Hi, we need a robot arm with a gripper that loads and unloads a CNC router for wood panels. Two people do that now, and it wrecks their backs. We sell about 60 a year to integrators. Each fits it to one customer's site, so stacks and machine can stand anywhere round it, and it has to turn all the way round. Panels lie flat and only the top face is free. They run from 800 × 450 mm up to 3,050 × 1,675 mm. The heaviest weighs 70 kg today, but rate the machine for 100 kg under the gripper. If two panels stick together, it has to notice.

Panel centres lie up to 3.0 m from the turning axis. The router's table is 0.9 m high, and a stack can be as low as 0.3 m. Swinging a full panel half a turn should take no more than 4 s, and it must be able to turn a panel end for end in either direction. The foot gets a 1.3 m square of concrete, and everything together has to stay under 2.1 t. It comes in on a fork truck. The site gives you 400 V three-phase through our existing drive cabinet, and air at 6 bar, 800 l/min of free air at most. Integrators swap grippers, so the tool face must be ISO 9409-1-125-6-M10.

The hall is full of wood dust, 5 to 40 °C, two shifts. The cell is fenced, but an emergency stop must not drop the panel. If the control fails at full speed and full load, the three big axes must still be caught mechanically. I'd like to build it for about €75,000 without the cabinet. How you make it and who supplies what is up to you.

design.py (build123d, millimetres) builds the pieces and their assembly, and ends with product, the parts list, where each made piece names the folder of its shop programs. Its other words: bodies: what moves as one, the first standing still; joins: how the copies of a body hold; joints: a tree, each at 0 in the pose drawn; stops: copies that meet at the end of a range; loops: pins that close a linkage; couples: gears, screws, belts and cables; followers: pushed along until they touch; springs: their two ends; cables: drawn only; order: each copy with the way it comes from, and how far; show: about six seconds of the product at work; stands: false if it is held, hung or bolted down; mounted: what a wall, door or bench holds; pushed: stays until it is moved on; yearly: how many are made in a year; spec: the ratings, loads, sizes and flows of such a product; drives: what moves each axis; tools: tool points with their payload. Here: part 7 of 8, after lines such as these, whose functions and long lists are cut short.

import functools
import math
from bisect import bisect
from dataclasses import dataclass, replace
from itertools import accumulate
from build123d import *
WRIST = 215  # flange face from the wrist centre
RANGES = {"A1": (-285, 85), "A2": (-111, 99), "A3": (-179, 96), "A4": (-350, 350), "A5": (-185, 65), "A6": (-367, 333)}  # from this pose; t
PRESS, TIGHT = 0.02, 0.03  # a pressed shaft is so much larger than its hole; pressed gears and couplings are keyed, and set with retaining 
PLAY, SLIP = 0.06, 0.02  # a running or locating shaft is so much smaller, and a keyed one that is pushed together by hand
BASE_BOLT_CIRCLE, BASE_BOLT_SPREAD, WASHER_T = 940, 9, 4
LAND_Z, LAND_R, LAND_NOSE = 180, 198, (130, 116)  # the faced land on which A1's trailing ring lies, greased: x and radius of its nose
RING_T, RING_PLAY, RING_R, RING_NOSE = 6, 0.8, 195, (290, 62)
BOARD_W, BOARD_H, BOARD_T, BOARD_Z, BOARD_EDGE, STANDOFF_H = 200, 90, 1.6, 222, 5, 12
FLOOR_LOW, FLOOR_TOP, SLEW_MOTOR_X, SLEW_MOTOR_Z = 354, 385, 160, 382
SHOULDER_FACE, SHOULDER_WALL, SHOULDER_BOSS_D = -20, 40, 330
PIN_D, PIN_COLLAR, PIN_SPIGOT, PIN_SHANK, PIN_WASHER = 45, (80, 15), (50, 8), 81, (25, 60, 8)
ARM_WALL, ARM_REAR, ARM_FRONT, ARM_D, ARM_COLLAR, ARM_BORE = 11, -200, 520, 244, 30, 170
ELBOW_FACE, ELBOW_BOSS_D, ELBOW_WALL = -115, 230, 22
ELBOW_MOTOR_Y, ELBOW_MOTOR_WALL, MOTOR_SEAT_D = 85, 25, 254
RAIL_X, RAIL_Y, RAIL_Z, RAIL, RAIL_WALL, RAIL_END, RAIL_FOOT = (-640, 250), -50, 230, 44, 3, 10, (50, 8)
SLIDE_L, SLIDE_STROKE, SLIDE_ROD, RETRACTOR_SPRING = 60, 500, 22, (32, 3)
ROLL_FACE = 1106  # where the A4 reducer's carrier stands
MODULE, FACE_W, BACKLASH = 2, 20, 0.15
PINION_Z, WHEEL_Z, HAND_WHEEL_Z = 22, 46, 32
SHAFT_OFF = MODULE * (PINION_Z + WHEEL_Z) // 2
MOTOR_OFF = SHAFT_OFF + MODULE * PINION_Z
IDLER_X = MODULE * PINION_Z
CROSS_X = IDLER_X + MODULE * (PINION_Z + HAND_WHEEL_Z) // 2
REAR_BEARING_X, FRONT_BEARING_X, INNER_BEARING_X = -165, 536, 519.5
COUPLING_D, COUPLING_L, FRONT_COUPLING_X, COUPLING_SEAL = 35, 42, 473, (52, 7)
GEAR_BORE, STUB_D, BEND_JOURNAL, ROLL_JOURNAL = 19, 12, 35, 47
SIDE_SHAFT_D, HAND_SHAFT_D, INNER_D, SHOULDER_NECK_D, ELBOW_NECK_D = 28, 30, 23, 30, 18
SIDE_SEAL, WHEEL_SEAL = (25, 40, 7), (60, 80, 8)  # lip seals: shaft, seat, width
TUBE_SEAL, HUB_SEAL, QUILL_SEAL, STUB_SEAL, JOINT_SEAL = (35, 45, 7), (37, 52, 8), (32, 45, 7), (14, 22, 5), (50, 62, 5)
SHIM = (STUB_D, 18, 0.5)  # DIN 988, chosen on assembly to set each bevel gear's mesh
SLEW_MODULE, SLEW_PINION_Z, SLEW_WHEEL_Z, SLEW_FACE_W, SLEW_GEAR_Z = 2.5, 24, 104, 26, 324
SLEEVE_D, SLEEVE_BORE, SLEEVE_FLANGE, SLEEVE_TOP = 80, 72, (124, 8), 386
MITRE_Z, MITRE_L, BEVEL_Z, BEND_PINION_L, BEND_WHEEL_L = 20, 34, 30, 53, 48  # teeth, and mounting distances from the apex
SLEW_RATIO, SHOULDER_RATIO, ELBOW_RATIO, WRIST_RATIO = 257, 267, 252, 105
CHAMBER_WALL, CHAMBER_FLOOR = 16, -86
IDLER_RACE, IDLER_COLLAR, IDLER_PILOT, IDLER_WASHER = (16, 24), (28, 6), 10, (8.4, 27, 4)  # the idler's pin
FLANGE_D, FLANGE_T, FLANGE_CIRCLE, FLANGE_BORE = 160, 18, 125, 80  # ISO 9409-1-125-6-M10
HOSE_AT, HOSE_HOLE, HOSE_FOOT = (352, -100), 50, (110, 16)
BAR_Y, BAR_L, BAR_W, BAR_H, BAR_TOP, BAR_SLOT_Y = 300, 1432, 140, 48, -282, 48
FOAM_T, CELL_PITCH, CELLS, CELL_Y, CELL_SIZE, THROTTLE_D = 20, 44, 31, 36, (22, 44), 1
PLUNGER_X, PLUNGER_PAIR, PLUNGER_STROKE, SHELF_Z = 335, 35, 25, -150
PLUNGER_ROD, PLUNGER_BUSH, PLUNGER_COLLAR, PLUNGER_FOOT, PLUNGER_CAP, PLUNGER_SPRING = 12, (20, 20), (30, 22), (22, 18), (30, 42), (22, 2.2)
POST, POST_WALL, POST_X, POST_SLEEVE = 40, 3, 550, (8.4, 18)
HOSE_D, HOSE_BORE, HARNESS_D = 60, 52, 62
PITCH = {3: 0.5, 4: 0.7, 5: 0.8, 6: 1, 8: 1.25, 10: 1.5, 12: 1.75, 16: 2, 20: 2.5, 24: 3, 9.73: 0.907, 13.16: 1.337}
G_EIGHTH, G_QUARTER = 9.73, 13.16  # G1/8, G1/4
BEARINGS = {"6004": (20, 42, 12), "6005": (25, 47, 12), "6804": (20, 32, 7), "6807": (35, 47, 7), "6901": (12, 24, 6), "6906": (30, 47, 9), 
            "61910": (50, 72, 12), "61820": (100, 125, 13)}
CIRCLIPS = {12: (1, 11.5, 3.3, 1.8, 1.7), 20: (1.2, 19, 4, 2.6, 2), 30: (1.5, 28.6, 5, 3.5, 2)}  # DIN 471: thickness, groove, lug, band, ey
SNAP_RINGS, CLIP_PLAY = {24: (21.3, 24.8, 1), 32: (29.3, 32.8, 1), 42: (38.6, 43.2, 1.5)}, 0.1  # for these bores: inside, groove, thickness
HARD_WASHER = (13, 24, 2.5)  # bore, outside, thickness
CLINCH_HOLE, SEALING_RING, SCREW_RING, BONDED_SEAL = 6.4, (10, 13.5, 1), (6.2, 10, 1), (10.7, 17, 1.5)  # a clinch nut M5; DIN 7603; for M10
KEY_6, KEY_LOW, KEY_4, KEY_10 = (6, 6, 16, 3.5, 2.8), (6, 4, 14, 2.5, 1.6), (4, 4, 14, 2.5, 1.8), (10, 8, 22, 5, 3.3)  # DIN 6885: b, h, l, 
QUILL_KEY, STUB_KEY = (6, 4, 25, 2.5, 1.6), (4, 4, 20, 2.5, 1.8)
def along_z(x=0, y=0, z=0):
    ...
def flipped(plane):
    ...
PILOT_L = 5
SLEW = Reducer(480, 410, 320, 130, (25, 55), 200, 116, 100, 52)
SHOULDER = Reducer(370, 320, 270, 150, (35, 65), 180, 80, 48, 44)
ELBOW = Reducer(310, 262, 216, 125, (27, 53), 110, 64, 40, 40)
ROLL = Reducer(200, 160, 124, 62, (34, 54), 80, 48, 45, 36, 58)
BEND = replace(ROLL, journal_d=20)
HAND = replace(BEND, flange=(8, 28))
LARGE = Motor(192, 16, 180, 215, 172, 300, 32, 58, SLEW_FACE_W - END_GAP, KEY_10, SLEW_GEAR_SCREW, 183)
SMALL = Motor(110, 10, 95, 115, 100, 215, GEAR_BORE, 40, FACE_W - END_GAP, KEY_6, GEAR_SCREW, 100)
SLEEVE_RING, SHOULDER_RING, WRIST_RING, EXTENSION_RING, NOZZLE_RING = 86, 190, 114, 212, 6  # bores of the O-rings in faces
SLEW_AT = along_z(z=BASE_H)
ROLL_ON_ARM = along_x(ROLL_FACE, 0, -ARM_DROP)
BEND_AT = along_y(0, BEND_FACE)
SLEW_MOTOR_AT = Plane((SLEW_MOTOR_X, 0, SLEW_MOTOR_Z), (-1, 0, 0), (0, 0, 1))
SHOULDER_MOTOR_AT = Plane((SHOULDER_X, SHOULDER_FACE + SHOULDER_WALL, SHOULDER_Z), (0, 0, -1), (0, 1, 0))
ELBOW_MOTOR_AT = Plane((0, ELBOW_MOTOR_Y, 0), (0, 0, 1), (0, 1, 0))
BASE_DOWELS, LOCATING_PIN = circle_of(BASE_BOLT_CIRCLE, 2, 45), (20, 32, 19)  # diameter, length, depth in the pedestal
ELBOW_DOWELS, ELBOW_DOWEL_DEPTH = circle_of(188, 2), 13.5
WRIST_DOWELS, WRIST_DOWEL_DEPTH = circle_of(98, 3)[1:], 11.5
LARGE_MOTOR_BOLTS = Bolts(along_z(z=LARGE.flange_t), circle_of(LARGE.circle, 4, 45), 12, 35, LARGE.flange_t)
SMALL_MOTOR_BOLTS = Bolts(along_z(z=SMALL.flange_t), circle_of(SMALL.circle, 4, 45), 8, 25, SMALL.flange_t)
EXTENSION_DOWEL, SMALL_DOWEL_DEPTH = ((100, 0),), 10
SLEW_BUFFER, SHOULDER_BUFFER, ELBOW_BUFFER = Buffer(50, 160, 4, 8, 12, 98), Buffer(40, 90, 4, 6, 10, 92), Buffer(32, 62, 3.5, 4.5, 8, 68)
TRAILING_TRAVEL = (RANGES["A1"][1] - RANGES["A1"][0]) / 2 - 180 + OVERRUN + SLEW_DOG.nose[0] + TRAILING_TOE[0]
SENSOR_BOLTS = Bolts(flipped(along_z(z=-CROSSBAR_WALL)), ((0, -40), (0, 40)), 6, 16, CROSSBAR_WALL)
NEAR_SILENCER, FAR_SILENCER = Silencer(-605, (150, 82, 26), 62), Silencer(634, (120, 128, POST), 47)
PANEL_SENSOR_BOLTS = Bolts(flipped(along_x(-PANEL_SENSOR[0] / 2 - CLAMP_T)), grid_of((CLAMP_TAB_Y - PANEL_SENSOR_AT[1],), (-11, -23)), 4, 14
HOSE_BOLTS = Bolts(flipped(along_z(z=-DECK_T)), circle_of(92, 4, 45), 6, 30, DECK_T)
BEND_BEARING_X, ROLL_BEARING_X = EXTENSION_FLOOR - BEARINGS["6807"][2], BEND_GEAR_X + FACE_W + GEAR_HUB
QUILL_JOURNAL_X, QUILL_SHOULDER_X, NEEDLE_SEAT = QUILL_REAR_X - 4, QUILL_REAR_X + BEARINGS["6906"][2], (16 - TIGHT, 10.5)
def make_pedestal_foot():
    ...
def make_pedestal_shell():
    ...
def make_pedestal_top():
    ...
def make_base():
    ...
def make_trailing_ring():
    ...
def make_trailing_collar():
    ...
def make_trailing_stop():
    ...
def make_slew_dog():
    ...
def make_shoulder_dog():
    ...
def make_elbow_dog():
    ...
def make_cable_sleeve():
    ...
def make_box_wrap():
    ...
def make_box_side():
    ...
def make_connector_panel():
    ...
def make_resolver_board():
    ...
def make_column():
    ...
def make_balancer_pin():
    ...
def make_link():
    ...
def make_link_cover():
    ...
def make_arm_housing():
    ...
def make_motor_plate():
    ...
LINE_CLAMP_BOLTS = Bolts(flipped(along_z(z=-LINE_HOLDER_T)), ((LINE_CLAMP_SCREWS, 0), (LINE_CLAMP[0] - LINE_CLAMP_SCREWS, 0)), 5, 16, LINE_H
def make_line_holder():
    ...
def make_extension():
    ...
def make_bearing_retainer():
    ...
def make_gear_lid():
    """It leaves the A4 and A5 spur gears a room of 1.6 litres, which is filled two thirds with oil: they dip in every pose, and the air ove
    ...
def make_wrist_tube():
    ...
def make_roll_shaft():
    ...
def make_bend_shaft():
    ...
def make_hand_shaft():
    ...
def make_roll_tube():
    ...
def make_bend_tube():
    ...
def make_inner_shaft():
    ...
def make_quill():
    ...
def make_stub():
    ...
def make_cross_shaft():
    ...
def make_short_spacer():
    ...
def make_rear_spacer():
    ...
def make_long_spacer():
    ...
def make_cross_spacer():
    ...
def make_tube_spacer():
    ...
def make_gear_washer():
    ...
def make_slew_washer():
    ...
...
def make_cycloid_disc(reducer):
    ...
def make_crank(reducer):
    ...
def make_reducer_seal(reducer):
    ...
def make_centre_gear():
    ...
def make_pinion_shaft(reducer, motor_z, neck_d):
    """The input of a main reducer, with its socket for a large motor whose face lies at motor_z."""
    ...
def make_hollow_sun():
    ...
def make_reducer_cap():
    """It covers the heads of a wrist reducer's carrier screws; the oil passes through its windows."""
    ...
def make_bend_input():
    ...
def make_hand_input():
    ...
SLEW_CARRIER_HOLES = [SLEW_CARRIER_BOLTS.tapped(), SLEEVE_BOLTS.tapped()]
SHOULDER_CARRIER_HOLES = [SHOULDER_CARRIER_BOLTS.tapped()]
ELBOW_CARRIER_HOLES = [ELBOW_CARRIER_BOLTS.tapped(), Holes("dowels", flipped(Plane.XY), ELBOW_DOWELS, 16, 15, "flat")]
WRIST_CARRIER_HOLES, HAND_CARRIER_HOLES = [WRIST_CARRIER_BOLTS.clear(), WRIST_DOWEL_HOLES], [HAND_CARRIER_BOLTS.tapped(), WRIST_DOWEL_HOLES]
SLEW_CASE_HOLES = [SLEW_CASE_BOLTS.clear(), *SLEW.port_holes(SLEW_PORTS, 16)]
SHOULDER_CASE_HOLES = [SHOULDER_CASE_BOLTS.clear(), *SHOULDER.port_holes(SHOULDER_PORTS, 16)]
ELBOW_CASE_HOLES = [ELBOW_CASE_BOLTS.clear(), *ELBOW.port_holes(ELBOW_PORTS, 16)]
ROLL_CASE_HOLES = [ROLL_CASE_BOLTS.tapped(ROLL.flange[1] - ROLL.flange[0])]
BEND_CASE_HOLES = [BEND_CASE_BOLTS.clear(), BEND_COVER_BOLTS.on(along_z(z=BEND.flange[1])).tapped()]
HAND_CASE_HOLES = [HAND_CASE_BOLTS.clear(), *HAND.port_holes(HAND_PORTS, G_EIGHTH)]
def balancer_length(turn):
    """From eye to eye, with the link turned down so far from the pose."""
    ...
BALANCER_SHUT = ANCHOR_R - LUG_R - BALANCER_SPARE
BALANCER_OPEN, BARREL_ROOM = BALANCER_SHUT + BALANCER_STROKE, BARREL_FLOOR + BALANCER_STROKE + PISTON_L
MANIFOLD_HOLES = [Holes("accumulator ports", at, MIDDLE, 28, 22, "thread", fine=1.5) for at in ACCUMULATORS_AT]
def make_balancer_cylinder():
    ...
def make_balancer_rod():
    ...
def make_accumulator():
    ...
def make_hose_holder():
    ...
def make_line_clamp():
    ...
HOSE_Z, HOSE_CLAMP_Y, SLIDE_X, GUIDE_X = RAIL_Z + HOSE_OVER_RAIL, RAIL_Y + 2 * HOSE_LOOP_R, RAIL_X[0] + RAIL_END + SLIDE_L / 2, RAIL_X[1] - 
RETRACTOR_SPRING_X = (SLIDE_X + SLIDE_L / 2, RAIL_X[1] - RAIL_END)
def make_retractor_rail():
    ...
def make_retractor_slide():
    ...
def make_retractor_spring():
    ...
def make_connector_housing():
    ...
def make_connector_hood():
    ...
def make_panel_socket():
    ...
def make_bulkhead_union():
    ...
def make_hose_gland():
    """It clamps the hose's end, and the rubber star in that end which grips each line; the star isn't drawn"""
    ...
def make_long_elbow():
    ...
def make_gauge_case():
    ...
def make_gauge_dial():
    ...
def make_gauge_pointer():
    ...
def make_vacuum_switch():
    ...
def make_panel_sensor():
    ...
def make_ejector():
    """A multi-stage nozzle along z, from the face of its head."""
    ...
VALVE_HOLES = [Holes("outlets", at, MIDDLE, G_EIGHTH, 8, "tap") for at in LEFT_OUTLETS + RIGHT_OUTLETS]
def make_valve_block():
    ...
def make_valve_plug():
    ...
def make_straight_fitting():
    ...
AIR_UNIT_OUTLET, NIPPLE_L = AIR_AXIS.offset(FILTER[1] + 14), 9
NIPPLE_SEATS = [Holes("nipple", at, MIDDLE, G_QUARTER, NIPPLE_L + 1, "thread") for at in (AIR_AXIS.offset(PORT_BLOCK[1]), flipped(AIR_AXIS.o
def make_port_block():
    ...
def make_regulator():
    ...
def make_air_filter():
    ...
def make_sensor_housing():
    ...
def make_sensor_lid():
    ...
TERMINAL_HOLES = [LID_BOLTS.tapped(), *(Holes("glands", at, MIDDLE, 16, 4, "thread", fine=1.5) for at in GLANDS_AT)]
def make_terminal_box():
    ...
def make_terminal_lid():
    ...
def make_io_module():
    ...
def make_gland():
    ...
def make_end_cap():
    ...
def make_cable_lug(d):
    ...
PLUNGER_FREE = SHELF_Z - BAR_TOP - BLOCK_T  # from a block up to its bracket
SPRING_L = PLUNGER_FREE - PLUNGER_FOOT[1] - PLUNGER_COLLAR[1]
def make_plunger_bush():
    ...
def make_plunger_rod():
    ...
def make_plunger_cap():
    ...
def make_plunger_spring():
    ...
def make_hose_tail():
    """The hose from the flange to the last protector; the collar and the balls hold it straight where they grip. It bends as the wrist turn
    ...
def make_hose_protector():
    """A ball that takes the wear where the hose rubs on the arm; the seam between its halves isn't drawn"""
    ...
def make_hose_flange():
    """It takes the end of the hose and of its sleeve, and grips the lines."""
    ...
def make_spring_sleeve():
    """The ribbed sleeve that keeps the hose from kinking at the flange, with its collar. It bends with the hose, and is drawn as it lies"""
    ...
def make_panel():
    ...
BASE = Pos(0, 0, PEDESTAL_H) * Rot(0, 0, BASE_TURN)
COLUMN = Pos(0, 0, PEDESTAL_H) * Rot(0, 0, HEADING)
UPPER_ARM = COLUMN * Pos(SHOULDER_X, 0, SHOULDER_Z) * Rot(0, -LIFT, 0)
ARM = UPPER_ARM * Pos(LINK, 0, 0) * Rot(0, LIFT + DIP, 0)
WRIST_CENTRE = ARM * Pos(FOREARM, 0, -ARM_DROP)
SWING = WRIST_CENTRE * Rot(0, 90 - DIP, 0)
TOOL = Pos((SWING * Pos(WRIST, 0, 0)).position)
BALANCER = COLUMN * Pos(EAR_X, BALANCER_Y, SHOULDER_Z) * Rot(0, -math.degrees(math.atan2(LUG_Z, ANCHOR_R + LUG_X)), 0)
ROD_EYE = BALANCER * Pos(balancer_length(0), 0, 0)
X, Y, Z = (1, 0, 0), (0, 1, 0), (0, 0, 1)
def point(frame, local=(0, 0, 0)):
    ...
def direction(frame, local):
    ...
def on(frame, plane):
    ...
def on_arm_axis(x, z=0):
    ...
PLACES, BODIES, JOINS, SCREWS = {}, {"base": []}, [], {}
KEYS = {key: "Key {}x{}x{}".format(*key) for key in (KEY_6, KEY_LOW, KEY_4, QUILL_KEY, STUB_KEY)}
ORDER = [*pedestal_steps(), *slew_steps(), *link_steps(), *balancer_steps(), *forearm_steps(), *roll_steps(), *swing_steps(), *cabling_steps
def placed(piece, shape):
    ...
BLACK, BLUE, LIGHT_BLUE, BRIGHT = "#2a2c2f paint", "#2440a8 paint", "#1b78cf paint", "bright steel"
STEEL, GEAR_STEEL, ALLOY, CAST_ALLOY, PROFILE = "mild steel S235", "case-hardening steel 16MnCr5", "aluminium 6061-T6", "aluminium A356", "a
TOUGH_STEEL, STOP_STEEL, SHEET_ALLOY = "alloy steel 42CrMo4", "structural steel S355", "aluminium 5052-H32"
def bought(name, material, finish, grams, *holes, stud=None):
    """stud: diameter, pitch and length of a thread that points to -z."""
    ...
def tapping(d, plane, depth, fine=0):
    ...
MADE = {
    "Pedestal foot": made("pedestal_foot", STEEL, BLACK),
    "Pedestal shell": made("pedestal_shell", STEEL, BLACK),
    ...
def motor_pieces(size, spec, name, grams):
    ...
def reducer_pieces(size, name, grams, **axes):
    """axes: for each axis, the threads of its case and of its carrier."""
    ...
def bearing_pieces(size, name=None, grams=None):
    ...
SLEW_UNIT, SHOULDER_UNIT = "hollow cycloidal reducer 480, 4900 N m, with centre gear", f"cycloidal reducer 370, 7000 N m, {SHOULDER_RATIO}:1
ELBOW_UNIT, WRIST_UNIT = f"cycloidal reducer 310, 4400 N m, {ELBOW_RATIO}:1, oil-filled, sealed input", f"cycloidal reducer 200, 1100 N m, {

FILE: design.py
BALANCER_UNIT, PLUNGER_UNIT = "hydropneumatic balancer cylinder 63 x 450, 170 bar, with bushed eyes, two accumulators and gauge", "spring plunger M20, 25 stroke"
RETRACTOR_UNIT = f"retractor for a {HOSE_D} robot hose, {SLIDE_STROKE} stroke, with two hose clamps, guide ring and compression spring 3 x 32 x 1000, 95 coils"
GAUGE_UNIT, BOX_UNIT, SENSOR_UNIT = "vacuum gauge 44, -1 to 0 bar, G1/8 below", "terminal box 340 x 150 x 80, IP65, with bus module 24 V", "double-panel sensor 24 V"
HOSE_END_UNIT, AIR_UNIT = f"robot dress pack: protective hose {HOSE_D}, fitted with flange, spring sleeve and three protectors", "air service unit, 10 bar, 8 mm tube: port block on a wall bracket, pressure regulator and in-line filter"
VALVE_UNIT = "solenoid valve block 24 V with plug, four 2/2 valves: suction normally open, blow-off normally closed"
CONNECTOR_UNIT, PORT = "heavy-duty modular connector size 24, 690 V, contacts for 70 A and 16 A, bulkhead housing and side-entry hood", (G_EIGHTH, PITCH[G_EIGHTH])

BOUGHT = {
    **{piece: {"bought": name, **({"finish": "zinc steel"} if piece.startswith(("Button", "Cap screw M5")) else {})} for piece, name in SCREWS.items()},
    "Washer M24": {"bought": "ISO7089 M24"}, "Nut M24": {"bought": "ISO4032 M24"}, "Plunger nut": {"bought": "ISO4035 M20x1.5"}, "Socket nut": {"bought": "ISO4035 M16x1.5"},
    "Standoff": {"bought": "STANDOFF M3x12"}, "Clinch nut": {"bought": "CLINCH M5"}, "Earth stud": {"bought": "STUD M6x16"},
    "Lock nut M4": {"bought": "ISO10511 M4"}, "Lock nut M6": {"bought": "ISO7040 M6"},
    "Pin washer": bought("hardened heavy washer DIN 6340, 25 x 60 x 8, 350 HV", TOUGH_STEEL, "blackened steel", 146),
    "Hard washer": bought("hardened washer 13 x 24 x 2.5, 300 HV", TOUGH_STEEL, "zinc steel", 6.3),
    "Shim": bought("shim ring 12 x 18 x 0.5, steel, DIN 988", "spring steel", BRIGHT, 0.55),
    "Diamond pin": bought("diamond locating pin with shoulder, head 20 x 14.5, shank 12 n6 x 16, hardened and ground", TOUGH_STEEL, BRIGHT, 36),
    "Lid post": bought("male-female hexagon standoff M6 x 60 + 10, 10 across flats, steel", STEEL, "zinc steel", 40, LID_POST_THREAD, stud=(6, 1, 10)),
    **{f"{axis} buffer": bought(f"crush buffer {b.d} x {b.length}, aluminium tube with steel caps, {b.kilonewtons} kN over {b.stroke} mm, one stud M{b.thread} x {b.stud}", "aluminium", BLACK, grams,
                                stud=(b.thread, PITCH[b.thread], b.stud)) for axis, b, grams in (("A1", SLEW_BUFFER, 480), ("A2", SHOULDER_BUFFER, 220), ("A3", ELBOW_BUFFER, 105))},
    **{f"Circlip {d}": {**bought(f"shaft circlip DIN 471 {d} x {t}, groove {groove} x {t + CLIP_PLAY:g}", "spring steel", "blackened spring steel", grams), "flexible": True}
       for (d, (t, groove, *_)), grams in zip(CIRCLIPS.items(), (0.5, 1.3, 3.3))},
    **{piece: {**bought("snap ring for a {} bore, {} x {} x {}".format(d, *SNAP_RINGS[d]), "spring steel", "blackened spring steel", grams), "flexible": True}
       for piece, d, grams in (("Snap ring", 24, 0.9), ("Snap ring 32", 32, 1.2), ("Snap ring 42", 42, 3.2))},
    **{piece: {"bought": piece.replace("O-ring", "ORING")} for piece in PLACES if piece.startswith("O-ring")},
    **{f"Diamond pin {d}x{length}": bought(f"straight diamond locating pin {d} x {length}, with press-fit shank, hardened and ground", TOUGH_STEEL, BRIGHT, grams) for d, length, grams in ((16, 28, 32), (10, 20, 9), (8, 20, 6))},
    **{f"Dowel {size}": {"bought": f"ISO2338 {size}"} for size in ("20x32", "8x20")},
    **{piece: bought(f"parallel key DIN6885 A {b} x {h} x {l}, steel C45", "steel C45", BRIGHT, round(b * h * l / 140, 1)) for (b, h, l, _, _), piece in KEYS.items()},
    **bearing_pieces("6004"), **bearing_pieces("6005"), **bearing_pieces("6804"), **bearing_pieces("6901"),
    **bearing_pieces("6807", "deep groove ball bearing 6807 C3, open, 35 x 47 x 7", 29), **bearing_pieces("6906", "deep groove ball bearing 6906 C3, open, 30 x 47 x 9", 49),
    **bearing_pieces("6907", "deep groove ball bearing 6907 C3, open, 35 x 55 x 10", 75),
    **bearing_pieces("61910", "deep groove ball bearing 61910-2RS C3, 50 x 72 x 12, with contact seals", 130),
    **bearing_pieces("61820", "deep groove ball bearing 61820 C3, 100 x 125 x 13", 310),
    "Needle bearing HK1210": bought("drawn cup needle bearing HK1210, 12 x 16 x 10", "bearing steel 100Cr6", BRIGHT, 5),
    "Needle bearing HK1616": bought("drawn cup needle bearing HK1616, 16 x 22 x 16", "bearing steel 100Cr6", BRIGHT, 16),
    "Shaft seal": bought("rotary shaft seal 80 x 100 x 10, type A, nbr", "rubber", "black rubber", 62),
    "Coupling seal": bought("rotary shaft seal 35 x 52 x 7, type A, fkm", "rubber FKM", "black rubber", 17),
    "Side shaft seal": bought("rotary shaft seal 25 x 40 x 7, type A, fkm", "rubber FKM", "black rubber", 11),
    **{piece: bought("rotary shaft seal {} x {} x {}, type A, fkm".format(*size), "rubber FKM", "black rubber", grams)
       for piece, size, grams in (("Wheel seal", WHEEL_SEAL, 38), ("Tube seal", TUBE_SEAL, 9), ("Hub seal", HUB_SEAL, 17), ("Quill seal", QUILL_SEAL, 11), ("Stub seal", STUB_SEAL, 2.5), ("Joint seal", JOINT_SEAL, 11))},
    "Seal sleeve": bought("inner ring 28 x 32 x 17, plunge-ground for lip seals, with lead-in", "bearing steel 100Cr6", BRIGHT, 24),
    "Bonded seal": bought("bonded sealing washer M10, 10.7 x 17 x 1.5, steel ring with nbr lip", STEEL, "zinc steel", 1.4),
    **motor_pieces("Large", LARGE, "servo motor 192, 400 V 5.4 kW, 32 N m at stall, 80 N m peak, to 4500 rpm, with 24 V brake and resolver", (6700, 9500, 8000, 4500, 400, 300, 300)),
    **motor_pieces("Small", SMALL, "servo motor 110, 400 V 2.2 kW, 7 N m at stall, 18 N m peak, to 6000 rpm, with 24 V brake and resolver", (1850, 1900, 2300, 1100, 150, 100, 80)),
    **reducer_pieces("A1", SLEW_UNIT, (39500, 39000, 4500, 400, 8800, 1900), A1=(SLEW_CASE_HOLES, SLEW_CARRIER_HOLES)),
    **reducer_pieces("A2", SHOULDER_UNIT, (23000, 34000, 2500, 200, 7700, 1900), A2=(SHOULDER_CASE_HOLES, SHOULDER_CARRIER_HOLES)),
    **reducer_pieces("A3", ELBOW_UNIT, (14600, 17600, 1500, 150, 4100, 1000), A3=(ELBOW_CASE_HOLES, ELBOW_CARRIER_HOLES)),
    **reducer_pieces("Wrist", WRIST_UNIT, (3700, 2800, 350, 40, 570, 120), A4=(ROLL_CASE_HOLES, []), A5=(BEND_CASE_HOLES, []), A6=(HAND_CASE_HOLES, HAND_CARRIER_HOLES)),
    "A1 centre gear": bought(SLEW_UNIT, GEAR_STEEL, BRIGHT, 11300),
    "A2 reducer pinion shaft": bought(SHOULDER_UNIT, GEAR_STEEL, BRIGHT, 1900),
    "A3 reducer pinion shaft": bought(ELBOW_UNIT, GEAR_STEEL, BRIGHT, 1700),
    "Wrist reducer cap": bought(WRIST_UNIT, STEEL, BRIGHT, 380),
    "A4 reducer sun": bought(WRIST_UNIT, GEAR_STEEL, BRIGHT, 420),
    "A5 reducer pinion shaft": bought(WRIST_UNIT, GEAR_STEEL, BRIGHT, 320),
    "A6 reducer pinion shaft": bought(WRIST_UNIT, GEAR_STEEL, BRIGHT, 180),
    **{piece: bought(f"zerol bevel gear, module {MODULE}, {count} teeth, bore {d}, case-hardened and lapped", GEAR_STEEL, BRIGHT, grams)
       for piece, count, d, grams in (("Bevel pinion", BEVEL_Z, BEARINGS["6005"][0], 190), ("Bevel wheel", BEVEL_Z, STUB_D, 200), ("Mitre gear", MITRE_Z, STUB_D, 70))},
    "Coupling": bought("keyed sleeve coupling 19 / 19, ground outside", "steel C45", "blackened steel", 200),
    "Screw plug": bought("screw plug DIN908 G1/8, steel, hexagon socket 5", STEEL, "zinc steel", 7, stud=(*PORT, 8)),
    "Sealing ring": bought("flat sealing ring DIN 7603 10 x 13.5 x 1, copper, for M10", "copper, annealed", "copper", 0.55),
    "Screw ring": bought("flat sealing ring DIN 7603 6 x 10 x 1, copper, for M6", "copper, annealed", "copper", 0.43),
    "Oil plug": bought("taper screw plug DIN906 R1/8, steel, hexagon socket 5", STEEL, "blackened steel", 4, stud=(*PORT, 8)),
    "Filler plug": bought("taper screw plug DIN906 M16x1.5, steel, hexagon socket 8", STEEL, "blackened steel", 13, stud=(16, 1.5, 10)),
    # The eye lifts the column alone; the whole arm is lifted by the base's fork slots.
    "Eye bolt": bought("eye bolt M16, grade 8, 1500 kg, zinc-plated", TOUGH_STEEL, "zinc steel", 280, stud=(16, 2, 27)),
    "Balancer cylinder": bought(BALANCER_UNIT, STEEL, BLACK, 26000, *MANIFOLD_HOLES), "Balancer rod": bought(BALANCER_UNIT, TOUGH_STEEL, "chrome", 9500),
    "Accumulator": bought(BALANCER_UNIT, STEEL, BLACK, 6200, stud=(28, 1.5, 18)),
    "Connector housing": bought(CONNECTOR_UNIT, "aluminium", "light grey paint", 280), "Connector hood": bought(CONNECTOR_UNIT, "aluminium", "light grey paint", 320),
    "Panel socket": bought("circular connector M12, 8 pins, front mount M16 x 1.5", "brass", "nickel", 24, stud=(16, 1.5, 15)),
    "Air inlet": bought("push-in pneumatic bulkhead union M16 x 1.5, 8 mm tube, 10 bar", "brass", "nickel", 38, stud=(16, 1.5, 15)),
    "Earth lug": bought("tubular cable lug M8, 16 mm2", "copper", "tin", 12), "Small earth lug": bought("tubular cable lug M6, 16 mm2", "copper", "tin", 11),
    "Hose gland": bought("split gland for a 62 protective hose, with oval flange and rubber cable star", "PA6-GF30", "black plastic", 190),
    "Hose holder": bought("split hose holder 64 with M12 stud", "PA6-GF30", "black plastic", 130, stud=(12, 1.75, 16)),
    "Retractor rail": bought(RETRACTOR_UNIT, "aluminium", BLACK, 3400), "Retractor slide": bought(RETRACTOR_UNIT, "PA6-GF30", "black plastic", 300),
    "Retractor spring": bought(RETRACTOR_UNIT, "spring steel", "zinc steel", 480),
    "Hose flange": bought(HOSE_END_UNIT, "PA6", "#38383a plastic", 190, HOSE_BOLTS.tapped(HOSE_FOOT[1])), "Spring sleeve": bought(HOSE_END_UNIT, "TPE", "#38383a plastic", 290),
    "Hose tail": bought(HOSE_END_UNIT, "PA12", "dark grey plastic", 570),
    "Hose protector": bought(HOSE_END_UNIT, "PA6", "#38383a plastic", 290),

    "Line clamp": bought("multiple line clamp for 3 x 14, 11 and 10, with two M5 inserts", "PA6", "black plastic", 30, LINE_CLAMP_BOLTS.tapped()),
    "Slot nut": bought("sliding nut for slot 8, M8, steel", "mild steel", "zinc steel", 12.6, tapping(8, along_z(z=SLOT_NUT[5]), SLOT_NUT[3] + SLOT_NUT[5])),
    "End cap": bought("profile end cap 40 x 120, with ribbed pegs", "PA6-GF30", "#45403c plastic", 26),
    "Terminal box": bought(BOX_UNIT, STEEL, "#d9d9e0 paint", 1900, *TERMINAL_HOLES), "Terminal box lid": bought(BOX_UNIT, STEEL, "#d9d9e0 paint", 900),
    "Bus module": bought(BOX_UNIT, "PC", "light grey plastic", 700),
    "Gland": {"bought": "GLAND M16"},
    "Valve block": bought(VALVE_UNIT, "aluminium", "#e6e0d2 paint", 520, *VALVE_HOLES), "Valve plug": bought(VALVE_UNIT, "PA6", "black plastic", 20),
    "Straight fitting": bought("straight push-in fitting G1/8, 8 mm tube, 10 bar", "brass", "nickel", 13, stud=(*PORT, 6)),
    "Port block": bought(AIR_UNIT, "aluminium", "aluminium", 250, NIPPLE_SEATS[0]), "Air filter": bought(AIR_UNIT, "PC", "grey plastic", 85, NIPPLE_SEATS[1]),
    "Regulator": {**bought(AIR_UNIT, "aluminium", "aluminium", 180), "threads": [{**thread, "male": True} for nipple in NIPPLE_SEATS for thread in replace(nipple, depth=NIPPLE_L).threads()]},
    "Panel sensor": bought("ultrasonic panel sensor 24 V", "PC", "#1b78cf plastic", 280, PANEL_SENSOR_BOLTS.tapped()),
    "Post sleeve": bought("spacer sleeve 8.4 x 18 x 34, steel, blackened", STEEL, "blackened steel", 53),
    "Sensor housing": bought(SENSOR_UNIT, "PC", "#1f55b8 plastic", 600, SENSOR_BOLTS.tapped()), "Sensor lid": bought(SENSOR_UNIT, "PC", "light grey plastic", 120),
    "Ejector": bought("multi-stage vacuum ejector cartridge 30, nozzle 1.6, with non-return flaps", "acetal (POM)", "grey plastic", 70),
    "Elbow": bought("long push-in elbow G1/8, 8 mm tube, 10 bar", "brass", "nickel", 34, stud=(*PORT, 6)),
    "Gauge case": bought(GAUGE_UNIT, "stainless steel 304", "stainless steel", 70, stud=(*PORT, 8)),
    "Gauge dial": bought(GAUGE_UNIT, "aluminium", "white paint", 2), "Gauge pointer": bought(GAUGE_UNIT, "aluminium", "black paint", 0.2),
    "Vacuum switch": bought("vacuum switch 24 V, G1/8", "PC", "#e3c32c plastic", 30, stud=(*PORT, 8)),
    "Plunger rod": {**bought(PLUNGER_UNIT, "stainless steel 304", "stainless steel", 220), "threads": [{"male": True, "d": 12, "pitch": 1.75, "from": [0, 0, 0], "to": [0, 0, -16]},
                    {"male": True, "d": 10, "pitch": 1.5, "from": [0, 0, PLUNGER_FREE + PLUNGER_BUSH[1]], "to": [0, 0, PLUNGER_FREE + PLUNGER_BUSH[1] + 18]}]},
    "Plunger bush": {**bought(PLUNGER_UNIT, "brass", "nickel", 120), "threads": [{"male": True, "d": PLUNGER_BUSH[0], "pitch": 1.5, "from": [0, 0, 0], "to": [0, 0, PLUNGER_BUSH[1]]}]},
    "Plunger cap": bought(PLUNGER_UNIT, "aluminium", "#b9d2e4 paint", 75, tapping(10, flipped(Plane.XY), 22)),
    "Plunger spring": bought("compression spring 2.2 x 22 x 90, 12 coils", "stainless spring steel 301", "stainless steel", 22),
    "Panel": {**bought("faced chipboard 2130 x 1230 x 22", "MDF", "white paint", 37000), "prop": True}}

# ---------------------------------------------------------------- axes and gearing


def hinge(name, on_body, moves, place, axis=Z):
    return {"name": name, "type": "hinge", "on": on_body, "moves": moves, "at": point(place), "axis": direction(place, axis), **({"range": list(RANGES[name])} if name in RANGES else {})}


def spinning(body, on_body, place, axis=Z):
    return hinge(body, on_body, body, place, axis)


def geared(follows, drive, ratio, follower, driver, unit=False):
    return {"follows": follows, "drive": drive, "ratio": ratio, "between": [follower, driver], **({"unit": True} if unit else {})}


def servo(joint, size, k, rated, peak, speed, **coupled):
    return {"joint": joint, "by": [f"{size} motor stator-{k}", f"{size} motor rotor-{k}"], "rated": rated, "peak": peak, "speed": speed, "brake": True, **coupled}


BALANCER_TRAVEL = [BALANCER_SHUT - balancer_length(0), BALANCER_OPEN - balancer_length(0)]
JOINTS = [
    hinge("A1", "base", "column", on(COLUMN, SLEW_AT)),
    hinge("A2", "column", "link", UPPER_ARM * Pos(0, SHOULDER_FACE), Y),
    hinge("A3", "link", "forearm", ARM * Pos(0, ELBOW_FACE), Y),
    hinge("A4", "forearm", "wrist", on(ARM, ROLL_ON_ARM)),
    hinge("A5", "wrist", "swing", on(SWING, BEND_AT)),
    hinge("A6", "swing", "tool", SWING * Pos(WRIST - FLANGE_T, 0), X),
    {"name": "float", "type": "slide", "on": "tool", "moves": "bars", "at": point(TOOL, (0, 0, SHELF_Z)), "axis": [0, 0, 1], "range": [0, PLUNGER_STROKE]},
    {**spinning("trailing stop", "base", BASE * Pos(0, 0, LAND_Z + RING_T / 2)), "range": [-TRAILING_TRAVEL, TRAILING_TRAVEL]},
    {"name": "hose slide", "type": "slide", "on": "forearm", "moves": "hose slide", "at": point(ARM, (SLIDE_X, RAIL_Y, RAIL_Z)), "axis": direction(ARM, X), "range": [0, SLIDE_STROKE]},
    spinning("balancer", "column", BALANCER, Y),
    {"name": "balancer rod", "type": "slide", "on": "balancer", "moves": "balancer rod", "at": point(BALANCER, (BARREL_ROOM, 0, 0)), "axis": direction(BALANCER, X), "range": BALANCER_TRAVEL},
    spinning("centre gear", "column", COLUMN * Pos(0, 0, FLOOR_LOW)),
    spinning("A1 rotor", "column", on(COLUMN, SLEW_MOTOR_AT)),
    spinning("A2 rotor", "column", on(COLUMN, SHOULDER_MOTOR_AT)),
    spinning("A3 rotor", "forearm", on(ARM, ELBOW_MOTOR_AT)),
    spinning("A4 rotor", "forearm", on_arm_axis(ARM_REAR, MOTOR_OFF)),
    spinning("A4 shaft", "forearm", on_arm_axis(FRONT_BEARING_X, SHAFT_OFF)),
    spinning("A4 tube", "forearm", on_arm_axis(ROLL_FACE)),
    spinning("A5 rotor", "forearm", on_arm_axis(ARM_REAR, -MOTOR_OFF)),
    spinning("A5 shaft", "forearm", on_arm_axis(FRONT_BEARING_X, -SHAFT_OFF)),
    spinning("A5 tube", "forearm", on_arm_axis(BEND_BEARING_X)),
    spinning("A5 input", "wrist", on(WRIST_CENTRE, BEND_AT)),
    spinning("A6 shaft", "forearm", on_arm_axis(INNER_BEARING_X)),
    *(spinning(body, "swing", SWING * Pos(x, CHAMBER_FLOOR), Y) for body, x in (("upper cross shaft", 0), ("idler", IDLER_X), ("lower cross shaft", CROSS_X))),
    spinning("A6 input", "swing", SWING * Pos(CROSS_X + MITRE_L, 0), X)]

# The wrist's axes are coupled: A4 also turns the A5 and A6 trains, and A5 the A6 train, by a hundredth of the main ratios. Each couple names its main drive only
COUPLES = [
    geared("centre gear", "A1", -SLEW_RATIO * SLEW_PINION_Z / SLEW_WHEEL_Z, "A1 centre gear-1", "A1 reducer carrier-1", True),
    geared("A1 rotor", "centre gear", -SLEW_WHEEL_Z / SLEW_PINION_Z, "Slew pinion-1", "A1 centre gear-1"),
    geared("A2 rotor", "A2", -SHOULDER_RATIO, "A2 reducer pinion shaft-1", "A2 reducer case-1", True),
    geared("A3 rotor", "A3", ELBOW_RATIO, "A3 reducer pinion shaft-1", "A3 reducer case-1", True),
    geared("A4 tube", "A4", -WRIST_RATIO, "A4 reducer sun-1", "Wrist reducer cap-1", True),
    geared("A4 shaft", "A4 tube", -WHEEL_Z / PINION_Z, "Pinion-2", "A4 wheel-1"),
    geared("A4 rotor", "A4 shaft", -1, "Pinion-5", "Pinion-1"),
    geared("A5 input", "A5", -WRIST_RATIO, "A5 reducer pinion shaft-1", "Wrist reducer cap-2", True),
    geared("A5 tube", "A5 input", 1, "Bevel pinion-1", "Bevel wheel-1"),
    geared("A5 shaft", "A5 tube", -WHEEL_Z / PINION_Z, "Pinion-4", "A5 wheel-1"),
    geared("A5 rotor", "A5 shaft", -1, "Pinion-6", "Pinion-3"),
    geared("A6 input", "A6", WRIST_RATIO, "A6 reducer pinion shaft-1", "A6 reducer carrier-1", True),
    geared("lower cross shaft", "A6 input", 1, "Mitre gear-3", "Mitre gear-4"),
    geared("idler", "lower cross shaft", -HAND_WHEEL_Z / PINION_Z, "Idler-1", "A6 wheel-1"),
    geared("upper cross shaft", "idler", -1, "Pinion-7", "Idler-1"),
    geared("A6 shaft", "upper cross shaft", -1, "Mitre gear-1", "Mitre gear-2")]

SHOW = [
    {"move": {"A2": -24, "A3": 26, "A5": -2, "hose slide": 30}, "seconds": 1},
    {"move": {"A1": -95, "A2": -46, "A3": 34, "A4": 35, "A5": -30, "A6": -20, "hose slide": 490}, "seconds": 1.6},
    {"move": {"A1": -190, "A2": -24, "A3": 26, "A4": 0, "A5": -2, "A6": -35, "hose slide": 180}, "seconds": 1.6},
    {"move": {"A2": 2, "A3": 10, "A5": -12, "hose slide": 280}, "seconds": 1},
    {"move": {"A2": -24, "A3": 26, "A5": -2, "hose slide": 180}, "seconds": 1},
    {"move": {"A1": 0, "A2": 0, "A3": 0, "A5": 0, "A6": 0, "hose slide": 0}, "seconds": 2}]


if __name__ == "__main__":
    assembly = Compound(children=[
        *placed("Pedestal foot", make_pedestal_foot()),  # Pedestal foot
        *placed("Pedestal shell", make_pedestal_shell()),  # Pedestal shell
        *placed("Pedestal top", make_pedestal_top()),  # Pedestal top
        *placed("Dowel 20x32", make_dowel(*LOCATING_PIN[:2])),  # Dowel 20x32
        *placed("Diamond pin", make_diamond_pin()),  # Diamond pin
        *placed("A1 centre gear", make_centre_gear()),  # A1 centre gear
        *placed("A1 reducer case", make_reducer_case(SLEW, SLEW_CASE_HOLES)),  # A1 reducer case
        *placed("A1 reducer carrier", make_reducer_carrier(SLEW, SLEW_CARRIER_HOLES, SLEEVE_D + PLAY, (SLEEVE_RING, -PILOT_L))),  # A1 reducer carrier
        *placed("A1 reducer main bearing", make_main_bearing(SLEW)),  # A1 reducer main bearing
        *placed("A1 reducer seal", make_reducer_seal(SLEW)),  # A1 reducer seal
        *placed("A1 reducer disc", make_cycloid_disc(SLEW)),  # A1 reducer disc
        *placed("A1 reducer crank", make_crank(SLEW)),  # A1 reducer crank
        *placed("O-ring 407x2", make_o_ring(407)),  # O-ring 407x2
        *placed("O-ring 86x2", make_o_ring(86)),  # O-ring 86x2
        *placed("Column", make_column()),  # Column
        *placed("Shaft seal", make_shaft_seal(SLEEVE_D, SLEEVE_D + 20, 10)),  # Shaft seal
        *placed("Bearing 61820 inner ring", make_inner_ring("61820")),  # Bearing 61820 inner ring
        *placed("Bearing 61820 outer ring", make_outer_ring("61820")),  # Bearing 61820 outer ring
        *placed("Cap screw M12x55", make_cap_screw(12, 55)),  # Cap screw M12x55
        *placed("A1 dog", make_slew_dog()),  # A1 dog
        *placed("Cap screw M12x70", make_cap_screw(12, 70)),  # Cap screw M12x70
        *placed("Base", make_base()),  # Base
        *placed("Trailing stop", make_trailing_stop()),  # Trailing stop
        *placed("Trailing ring", make_trailing_ring()),  # Trailing ring
        *placed("Trailing collar", make_trailing_collar()),  # Trailing collar
        *placed("A1 buffer", make_buffer(SLEW_BUFFER)),  # A1 buffer
        *placed("Circlip 20", make_circlip(20)),  # Circlip 20
        *placed("Cap screw M16x50", make_cap_screw(16, 50)),  # Cap screw M16x50
        *placed("Cable sleeve", make_cable_sleeve()),  # Cable sleeve
        *placed("Cap screw M6x20", make_cap_screw(6, 20)),  # Cap screw M6x20
        *placed("Large motor housing", make_motor_housing(LARGE, LARGE_MOTOR_BOLTS)),  # Large motor housing
        *placed("Large motor stator", make_motor_stator(LARGE)),  # Large motor stator
        *placed("Large motor brake", make_motor_brake(LARGE)),  # Large motor brake
        *placed("Large motor resolver", make_motor_resolver(LARGE)),  # Large motor resolver
        *placed("Large motor plugs", make_motor_plugs(LARGE)),  # Large motor plugs
        *placed("Large motor bearing", make_motor_bearing(LARGE)),  # Large motor bearing
        *placed("Large motor rotor", make_motor_rotor(LARGE)),  # Large motor rotor
        *placed("O-ring 183x2", make_o_ring(183)),  # O-ring 183x2
        *placed("Slew pinion", make_slew_pinion()),  # Slew pinion
        *placed("Slew washer", make_slew_washer()),  # Slew washer
        *placed("Button screw M10x20", make_button_screw(10, 20)),  # Button screw M10x20
        *placed("Washer M24", make_ring(25, 44, WASHER_T)),  # Washer M24
        *placed("Hexagon screw M24x100", make_hexagon_screw(24, 100)),  # Hexagon screw M24x100
        *placed("Nut M24", make_nut(24, 21.5)),  # Nut M24
        *placed("Cap screw M12x35", make_cap_screw(12, 35)),  # Cap screw M12x35
        *placed("Filler plug", make_taper_plug(16, 10, 8)),  # Filler plug
        *placed("Eye bolt", make_eye_bolt()),  # Eye bolt
        *placed("A2 reducer pinion shaft", make_pinion_shaft(SHOULDER, -SHOULDER_WALL, SHOULDER_NECK_D)),  # A2 reducer pinion shaft
        *placed("A3 reducer pinion shaft", make_pinion_shaft(ELBOW, ELBOW_FACE - ELBOW_MOTOR_Y, ELBOW_NECK_D)),  # A3 reducer pinion shaft
        *placed("Link", make_link()),  # Link
        *placed("A2 reducer case", make_reducer_case(SHOULDER, SHOULDER_CASE_HOLES, 0)),  # A2 reducer case
        *placed("A2 reducer carrier", make_reducer_carrier(SHOULDER, SHOULDER_CARRIER_HOLES, ring=(SHOULDER_RING, 0))),  # A2 reducer carrier
        *placed("A2 reducer main bearing", make_main_bearing(SHOULDER)),  # A2 reducer main bearing
        *placed("A2 reducer seal", make_reducer_seal(SHOULDER)),  # A2 reducer seal
        *placed("A2 reducer disc", make_cycloid_disc(SHOULDER)),  # A2 reducer disc
        *placed("A2 reducer crank", make_crank(SHOULDER)),  # A2 reducer crank
        *placed("O-ring 190x2", make_o_ring(190)),  # O-ring 190x2
        *placed("A2 dog", make_shoulder_dog()),  # A2 dog
        *placed("Cap screw M12x75", make_cap_screw(12, 75)),  # Cap screw M12x75
        *placed("A2 buffer", make_buffer(SHOULDER_BUFFER)),  # A2 buffer
        *placed("A3 buffer", make_buffer(ELBOW_BUFFER)),  # A3 buffer
        *placed("A3 reducer case", make_reducer_case(ELBOW, ELBOW_CASE_HOLES, 0)),  # A3 reducer case
        *placed("A3 reducer carrier", make_reducer_carrier(ELBOW, ELBOW_CARRIER_HOLES, SHOULDER.journal_d)),  # A3 reducer carrier
        *placed("A3 reducer main bearing", make_main_bearing(ELBOW)),  # A3 reducer main bearing
        *placed("A3 reducer seal", make_reducer_seal(ELBOW)),  # A3 reducer seal
        *placed("A3 reducer disc", make_cycloid_disc(ELBOW)),  # A3 reducer disc
        *placed("A3 reducer crank", make_crank(ELBOW)),  # A3 reducer crank
        *placed("Cap screw M10x45", make_cap_screw(10, 45)),  # Cap screw M10x45
        *placed("A3 dog", make_elbow_dog()),  # A3 dog
        *placed("Cap screw M10x55", make_cap_screw(10, 55)),  # Cap screw M10x55
        *placed("Link cover", make_link_cover()),  # Link cover
        *placed("Cap screw M6x16", make_cap_screw(6, 16)),  # Cap screw M6x16
        *placed("Cap screw M16x65", make_cap_screw(16, 65)),  # Cap screw M16x65
        *placed("Balancer cylinder", make_balancer_cylinder()),  # Balancer cylinder
        *placed("Balancer rod", make_balancer_rod()),  # Balancer rod
        *placed("Accumulator", make_accumulator()),  # Accumulator
        *placed("Balancer pin", make_balancer_pin()),  # Balancer pin
        *placed("Pin washer", make_ring(*PIN_WASHER)),  # Pin washer
        *placed("Hexagon screw M24x140", make_hexagon_screw(24, 140)),  # Hexagon screw M24x140
        *placed("Arm housing", make_arm_housing()),  # Arm housing
        *placed("Diamond pin 16x28", make_diamond_dowel(16, 28, ELBOW_DOWEL_DEPTH)),  # Diamond pin 16x28
        *placed("Hard washer", make_ring(*HARD_WASHER)),  # Hard washer
        *placed("Cap screw M12x40", make_cap_screw(12, 40)),  # Cap screw M12x40
        *placed("Side shaft seal", make_shaft_seal(*SIDE_SEAL)),  # Side shaft seal
        *placed("A4 drive shaft", make_roll_shaft()),  # A4 drive shaft
        *placed("Bearing 6004 inner ring", make_inner_ring("6004")),  # Bearing 6004 inner ring
        *placed("Bearing 6004 outer ring", make_outer_ring("6004")),  # Bearing 6004 outer ring
        *placed("Rear spacer", make_rear_spacer()),  # Rear spacer
        *placed("Key 6x6x16", make_key(KEY_6)),  # Key 6x6x16
        *placed("Pinion", make_pinion()),  # Pinion
        *placed("Gear washer", make_gear_washer()),  # Gear washer
        *placed("Button screw M6x16", make_button_screw(6, 16)),  # Button screw M6x16
        *placed("Long spacer", make_long_spacer()),  # Long spacer
        *placed("A5 drive shaft", make_bend_shaft()),  # A5 drive shaft
        *placed("Short spacer", make_short_spacer()),  # Short spacer
        *placed("A6 drive shaft", make_hand_shaft()),  # A6 drive shaft
        *placed("Coupling", make_coupling()),  # Coupling
        *placed("A6 inner shaft", make_inner_shaft()),  # A6 inner shaft
        *placed("Key 4x4x14", make_key(KEY_4)),  # Key 4x4x14
        *placed("Coupling seal", make_shaft_seal(COUPLING_D, *COUPLING_SEAL)),  # Coupling seal
        *placed("Dowel 8x20", make_dowel(8, 20)),  # Dowel 8x20
        *placed("Diamond pin 8x20", make_diamond_dowel(8, 20, SMALL_DOWEL_DEPTH)),  # Diamond pin 8x20
        *placed("Extension", make_extension()),  # Extension
        *placed("Tube seal", make_shaft_seal(*TUBE_SEAL)),  # Tube seal
        *placed("Snap ring 42", make_snap_ring(42)),  # Snap ring 42
        *placed("Bonded seal", make_ring(*BONDED_SEAL)),  # Bonded seal
        *placed("Cap screw M10x50", make_cap_screw(10, 50)),  # Cap screw M10x50
        *placed("Bearing retainer", make_bearing_retainer()),  # Bearing retainer
        *placed("Motor plate", make_motor_plate()),  # Motor plate
        *placed("Cap screw M8x30", make_cap_screw(8, 30)),  # Cap screw M8x30
        *placed("Small motor housing", make_motor_housing(SMALL, SMALL_MOTOR_BOLTS)),  # Small motor housing
        *placed("Small motor stator", make_motor_stator(SMALL)),  # Small motor stator
        *placed("Small motor brake", make_motor_brake(SMALL)),  # Small motor brake
        *placed("Small motor resolver", make_motor_resolver(SMALL)),  # Small motor resolver
        *placed("Small motor plugs", make_motor_plugs(SMALL)),  # Small motor plugs
        *placed("Small motor bearing", make_motor_bearing(SMALL)),  # Small motor bearing
        *placed("Small motor rotor", make_motor_rotor(SMALL)),  # Small motor rotor
        *placed("O-ring 100x2", make_o_ring(100)),  # O-ring 100x2
        *placed("Cap screw M8x25", make_cap_screw(8, 25)),  # Cap screw M8x25
        *placed("A5 tube", make_bend_tube()),  # A5 tube
        *placed("Bearing 6807 inner ring", make_inner_ring("6807")),  # Bearing 6807 inner ring
        *placed("Bearing 6807 outer ring", make_outer_ring("6807")),  # Bearing 6807 outer ring
        *placed("Bearing 6907 inner ring", make_inner_ring("6907")),  # Bearing 6907 inner ring
        *placed("Bearing 6907 outer ring", make_outer_ring("6907")),  # Bearing 6907 outer ring
        *placed("Hub seal", make_shaft_seal(*HUB_SEAL)),  # Hub seal
        *placed("Tube spacer", make_tube_spacer()),  # Tube spacer
        *placed("Key 6x4x14", make_key(KEY_LOW)),  # Key 6x4x14
        *placed("A5 wheel", make_bend_wheel()),  # A5 wheel
        *placed("A4 tube", make_roll_tube()),  # A4 tube
        *placed("A4 wheel", make_roll_wheel()),  # A4 wheel
        *placed("Lid post", make_lid_post()),  # Lid post
        *placed("Gear room lid", make_gear_lid()),  # Gear room lid
        *placed("O-ring 205x2", make_o_ring(205)),  # O-ring 205x2
        *placed("Wheel seal", make_shaft_seal(*WHEEL_SEAL)),  # Wheel seal
        *placed("Screw ring", make_ring(*SCREW_RING)),  # Screw ring
        *placed("A4 reducer sun", make_hollow_sun()),  # A4 reducer sun
        *placed("A4 reducer case", make_reducer_case(ROLL, ROLL_CASE_HOLES)),  # A4 reducer case
        *placed("A4 reducer carrier", make_reducer_carrier(ROLL, WRIST_CARRIER_HOLES, ring=(WRIST_RING, 0))),  # A4 reducer carrier
        *placed("Wrist reducer main bearing", make_main_bearing(ROLL)),  # Wrist reducer main bearing
        *placed("Wrist reducer seal", make_reducer_seal(ROLL)),  # Wrist reducer seal
        *placed("Wrist reducer disc", make_cycloid_disc(ROLL)),  # Wrist reducer disc
        *placed("Wrist reducer crank", make_crank(ROLL)),  # Wrist reducer crank
        *placed("O-ring 114x2", make_o_ring(114)),  # O-ring 114x2
        *placed("O-ring 157x2", make_o_ring(157)),  # O-ring 157x2
        *placed("Wrist body", make_wrist_body()),  # Wrist body
        *placed("Bearing 61910 inner ring", make_inner_ring("61910")),  # Bearing 61910 inner ring
        *placed("Bearing 61910 outer ring", make_outer_ring("61910")),  # Bearing 61910 outer ring
        *placed("O-ring 212x2", make_o_ring(212)),  # O-ring 212x2
        *placed("Wrist tube", make_wrist_tube()),  # Wrist tube
        *placed("Cap screw M8x40", make_cap_screw(8, 40)),  # Cap screw M8x40
        *placed("Sealing ring", make_ring(*SEALING_RING)),  # Sealing ring
        *placed("Screw plug", make_screw_plug()),  # Screw plug
        *placed("Diamond pin 10x20", make_diamond_dowel(10, 20, WRIST_DOWEL_DEPTH)),  # Diamond pin 10x20
        *placed("Cap screw M10x75", make_cap_screw(10, 75)),  # Cap screw M10x75
        *placed("Wrist reducer cap", make_reducer_cap()),  # Wrist reducer cap
        *placed("A5 quill", make_quill()),  # A5 quill
        *placed("Needle bearing HK1210", make_ring(STUB_D + PLAY / 2, NEEDLE_SEAT[0] + TIGHT, 10)),  # Needle bearing HK1210
        *placed("Bearing 6005 inner ring", make_inner_ring("6005")),  # Bearing 6005 inner ring
        *placed("Bearing 6005 outer ring", make_outer_ring("6005")),  # Bearing 6005 outer ring
        *placed("Pinion cartridge", make_pinion_cartridge()),  # Pinion cartridge
        *placed("Bearing 6906 inner ring", make_inner_ring("6906")),  # Bearing 6906 inner ring
        *placed("Bearing 6906 outer ring", make_outer_ring("6906")),  # Bearing 6906 outer ring
        *placed("Circlip 30", make_circlip(30)),  # Circlip 30
        *placed("A6 stub", make_stub()),  # A6 stub
        *placed("Bearing 6901 inner ring", make_inner_ring("6901")),  # Bearing 6901 inner ring
        *placed("Bearing 6901 outer ring", make_outer_ring("6901")),  # Bearing 6901 outer ring
        *placed("Circlip 12", make_circlip(12)),  # Circlip 12
        *placed("Snap ring", make_snap_ring(24)),  # Snap ring
        *placed("Quill seal", make_shaft_seal(*QUILL_SEAL)),  # Quill seal
        *placed("Seal sleeve", make_seal_sleeve()),  # Seal sleeve
        *placed("Stub seal", make_shaft_seal(*STUB_SEAL)),  # Stub seal
        *placed("Joint seal", make_shaft_seal(*JOINT_SEAL)),  # Joint seal
        *placed("Shim", make_ring(*SHIM)),  # Shim
        *placed("Key 6x4x25", make_key(QUILL_KEY)),  # Key 6x4x25
        *placed("Key 4x4x20", make_key(STUB_KEY)),  # Key 4x4x20
        *placed("Pinion shim", make_pinion_shim()),  # Pinion shim
        *placed("Button screw M6x20", make_button_screw(6, 20)),  # Button screw M6x20
        *placed("Oil plug", make_taper_plug(G_EIGHTH, 8, 5)),  # Oil plug
        *placed("Bevel pinion", make_bevel_pinion()),  # Bevel pinion
        *placed("Mitre gear", make_mitre_gear()),  # Mitre gear
        *placed("A5 reducer pinion shaft", make_bend_input()),  # A5 reducer pinion shaft
        *placed("A5 reducer case", make_reducer_case(BEND, BEND_CASE_HOLES)),  # A5 reducer case
        *placed("A5 reducer carrier", make_reducer_carrier(BEND, WRIST_CARRIER_HOLES, ring=(WRIST_RING, 0))),  # A5 reducer carrier
        *placed("Bevel wheel", make_bevel_wheel()),  # Bevel wheel
        *placed("Swing frame", make_swing_frame()),  # Swing frame
        *placed("Cap screw M8x35", make_cap_screw(8, 35)),  # Cap screw M8x35
        *placed("A5 cover", make_bend_cover()),  # A5 cover
        *placed("Cap screw M6x50", make_cap_screw(6, 50)),  # Cap screw M6x50
        *placed("Cross shaft", make_cross_shaft()),  # Cross shaft

        *placed("Bearing 6804 inner ring", make_inner_ring("6804")),  # Bearing 6804 inner ring
        *placed("Bearing 6804 outer ring", make_outer_ring("6804")),  # Bearing 6804 outer ring
        *placed("Cartridge", make_cartridge()),  # Cartridge
        *placed("Snap ring 32", make_snap_ring(32)),  # Snap ring 32
        *placed("Cross spacer", make_cross_spacer()),  # Cross spacer
        *placed("A6 wheel", make_hand_wheel()),  # A6 wheel
        *placed("Idler", make_idler()),  # Idler
        *placed("Needle bearing HK1616", make_ring(IDLER_RACE[0] + PLAY / 2, IDLER.bore + TIGHT, 16)),  # Needle bearing HK1616
        *placed("Idler pin", make_idler_pin()),  # Idler pin
        *placed("Idler washer", make_idler_washer()),  # Idler washer
        *placed("Cap screw M8x60", make_cap_screw(8, 60)),  # Cap screw M8x60
        *placed("Gear cover", make_hand_cover()),  # Gear cover
        *placed("Cap screw M6x25", make_cap_screw(6, 25)),  # Cap screw M6x25
        *placed("A6 reducer pinion shaft", make_hand_input()),  # A6 reducer pinion shaft
        *placed("A6 reducer case", make_reducer_case(HAND, HAND_CASE_HOLES, HAND.journal_d)),  # A6 reducer case
        *placed("A6 reducer carrier", make_reducer_carrier(HAND, HAND_CARRIER_HOLES, 0)),  # A6 reducer carrier
        *placed("Tool flange", make_tool_flange()),  # Tool flange
        *placed("Clinch nut", make_clinch_nut()),  # Clinch nut
        *placed("Box wrap", make_box_wrap()),  # Box wrap
        *placed("Standoff", make_ring(3, 4.2, STANDOFF_H)),  # Standoff
        *placed("Box side", make_box_side()),  # Box side
        *placed("Connector panel", make_connector_panel()),  # Connector panel
        *placed("Earth stud", make_earth_stud()),  # Earth stud
        *placed("Small earth lug", make_cable_lug(6)),  # Small earth lug
        *placed("Lock nut M6", make_lock_nut(6, 10, 5.2, 7)),  # Lock nut M6
        *placed("Connector housing", make_connector_housing()),  # Connector housing
        *placed("Cap screw M4x14", make_cap_screw(4, 14)),  # Cap screw M4x14
        *placed("Lock nut M4", make_lock_nut(4, 7, 3.2, 5)),  # Lock nut M4
        *placed("Panel socket", make_panel_socket()),  # Panel socket
        *placed("Air inlet", make_bulkhead_union()),  # Air inlet
        *placed("Socket nut", make_nut(16, 8)),  # Socket nut
        *placed("Resolver board", make_resolver_board()),  # Resolver board
        *placed("Cap screw M8x16", make_cap_screw(8, 16)),  # Cap screw M8x16
        *placed("Hose gland", make_hose_gland()),  # Hose gland
        *placed("Cap screw M3x6", make_cap_screw(3, 6)),  # Cap screw M3x6
        *placed("Button screw M5x10", make_button_screw(5, 10)),  # Button screw M5x10
        *placed("Connector hood", make_connector_hood()),  # Connector hood
        *placed("Earth lug", make_cable_lug(8)),  # Earth lug
        *placed("Hose holder", make_hose_holder()),  # Hose holder
        *placed("Retractor rail", make_retractor_rail()),  # Retractor rail
        *placed("Retractor slide", make_retractor_slide()),  # Retractor slide
        *placed("Retractor spring", make_retractor_spring()),  # Retractor spring
        *placed("Cap screw M12x25", make_cap_screw(12, 25)),  # Cap screw M12x25
        *placed("Line holder", make_line_holder()),  # Line holder
        *placed("Line clamp", make_line_clamp()),  # Line clamp
        *placed("Slot nut", make_slot_nut()),  # Slot nut
        *placed("Beam", make_beam()),  # Beam
        *placed("Deck", make_deck()),  # Deck
        *placed("Cap screw M8x20", make_cap_screw(8, 20)),  # Cap screw M8x20
        *placed("End cap", make_end_cap()),  # End cap
        *placed("Bracket", make_bracket()),  # Bracket
        *placed("Button screw M8x16", make_button_screw(8, 16)),  # Button screw M8x16
        *placed("Terminal box", make_terminal_box()),  # Terminal box
        *placed("Bus module", make_io_module()),  # Bus module
        *placed("Cap screw M8x12", make_cap_screw(8, 12)),  # Cap screw M8x12
        *placed("Gland", make_gland()),  # Gland
        *placed("Terminal box lid", make_terminal_lid()),  # Terminal box lid
        *placed("Button screw M5x25", make_button_screw(5, 25)),  # Button screw M5x25
        *placed("Hose flange", make_hose_flange()),  # Hose flange
        *placed("Spring sleeve", make_spring_sleeve()),  # Spring sleeve
        *placed("Hose tail", make_hose_tail()),  # Hose tail
        *placed("Hose protector", make_hose_protector()),  # Hose protector
        *placed("Cap screw M6x30", make_cap_screw(6, 30)),  # Cap screw M6x30
        *placed("Valve plate", make_valve_plate()),  # Valve plate
        *placed("Vacuum bar", make_bar()),  # Vacuum bar
        *placed("Tie", make_tie()),  # Tie
        *placed("Plunger block", make_plunger_block()),  # Plunger block
        *placed("Silencer housing", make_silencer_housing(NEAR_SILENCER)),  # Silencer housing
        *placed("Silencer insert", make_silencer_insert(NEAR_SILENCER)),  # Silencer insert
        *placed("Far silencer housing", make_silencer_housing(FAR_SILENCER)),  # Far silencer housing
        *placed("Far silencer insert", make_silencer_insert(FAR_SILENCER)),  # Far silencer insert
        *placed("Clamp post", make_clamp_post()),  # Clamp post
        *placed("Post sleeve", make_ring(*POST_SLEEVE, POST - 2 * POST_WALL)),  # Post sleeve
        *placed("Clamp plate", make_clamp_plate()),  # Clamp plate
        *placed("Panel sensor", make_panel_sensor()),  # Panel sensor
        *placed("Cap screw M8x55", make_cap_screw(8, 55)),  # Cap screw M8x55
        *placed("Cap screw M5x16", make_cap_screw(5, 16)),  # Cap screw M5x16
        *placed("Sensor housing", make_sensor_housing()),  # Sensor housing
        *placed("Sensor lid", make_sensor_lid()),  # Sensor lid
        *placed("Crossbar", make_crossbar()),  # Crossbar
        *placed("Crossbar foot", make_crossbar_foot()),  # Crossbar foot
        *placed("End gasket", make_end_gasket()),  # End gasket
        *placed("Ejector", make_ejector()),  # Ejector
        *placed("End cover", make_end_cover()),  # End cover
        *placed("O-ring 6x2", make_o_ring(6)),  # O-ring 6x2
        *placed("Cap screw M5x25", make_cap_screw(5, 25)),  # Cap screw M5x25
        *placed("Gauge pointer", make_gauge_pointer()),  # Gauge pointer
        *placed("Elbow", make_long_elbow()),  # Elbow
        *placed("Gauge case", make_gauge_case()),  # Gauge case
        *placed("Gauge dial", make_gauge_dial()),  # Gauge dial
        *placed("Vacuum switch", make_vacuum_switch()),  # Vacuum switch
        *placed("Foam mat", make_foam_mat()),  # Foam mat
        *placed("Plunger rod", make_plunger_rod()),  # Plunger rod
        *placed("Plunger spring", make_plunger_spring()),  # Plunger spring
        *placed("Plunger bush", make_plunger_bush()),  # Plunger bush
        *placed("Plunger nut", make_nut(PLUNGER_BUSH[0], 10)),  # Plunger nut
        *placed("Plunger cap", make_plunger_cap()),  # Plunger cap
        *placed("Side plate", make_side_plate()),  # Side plate
        *placed("Port block", make_port_block()),  # Port block
        *placed("Regulator", make_regulator()),  # Regulator
        *placed("Air filter", make_air_filter()),  # Air filter
        *placed("Valve block", make_valve_block()),  # Valve block
        *placed("Valve plug", make_valve_plug()),  # Valve plug
        *placed("Straight fitting", make_straight_fitting()),  # Straight fitting
        *placed("Cap screw M4x45", make_cap_screw(4, 45)),  # Cap screw M4x45
        *placed("Cap screw M10x25", make_cap_screw(10, 25)),  # Cap screw M10x25
        *placed("Panel", make_panel()),  # Panel
    ])

product = {
    "name": "Panel-loading robot with vacuum traverse",
    "yearly": 60,
    "pieces": MADE | BOUGHT,
    "bodies": BODIES,
    "joins": JOINS,
    "joints": JOINTS,
    "couples": COUPLES,
    "loops": [{"between": ["balancer rod", "link"], "at": point(ROD_EYE), "axis": direction(ROD_EYE, Y)}],
    "stops": [*({"joint": "balancer rod", "at": end, "between": ["Balancer rod-1", "Balancer cylinder-1"]} for end in BALANCER_TRAVEL),
              *({"joint": "trailing stop", "at": side * TRAILING_TRAVEL, "between": [f"A1 buffer-{k}", "Base-1"]} for k, side in ((1, 1), (2, -1))),
              *({"joint": "hose slide", "at": end, "between": ["Retractor slide-1", "Retractor rail-1"]} for end in (0, SLIDE_STROKE)),
              {"joint": "float", "at": 0, "between": ["Plunger cap-1", "Plunger bush-1"]}, {"joint": "float", "at": PLUNGER_STROKE, "between": ["Plunger rod-1", "Plunger bush-1"]}],
    "followers": [{"joint": "trailing stop", "between": ["Trailing stop-1", "A1 dog-1"], "pushed": True}],
    "springs": [*({"copy": f"Plunger spring-{k + 1}", "from": ["bars", point(place)], "to": ["tool", point(place, (0, 0, SPRING_L))]} for k, place in enumerate(PLACES["Plunger spring"])),
                {"copy": "Retractor spring-1", **{end: [body, point(ARM, (x, RAIL_Y, RAIL_Z))] for end, body, x in zip(("from", "to"), ("hose slide", "forearm"), RETRACTOR_SPRING_X)}}],
    "drives": [servo("A1", "Large", 1, 4900, 12000, 105), servo("A2", "Large", 2, 7000, 17500, 101), servo("A3", "Large", 3, 4400, 11000, 107),
               servo("A4", "Small", 1, 1100, 2700, 136), servo("A5", "Small", 2, 1100, 2700, 129, **{"with": "A4"}), servo("A6", "Small", 3, 700, 1750, 206, **{"with": "A5"})],
    "tools": [{"on": "Tool flange-1", "at": point(TOOL, (0, 0, BAR_TOP - BAR_H - FOAM_T)), "payload_kg": 100}],
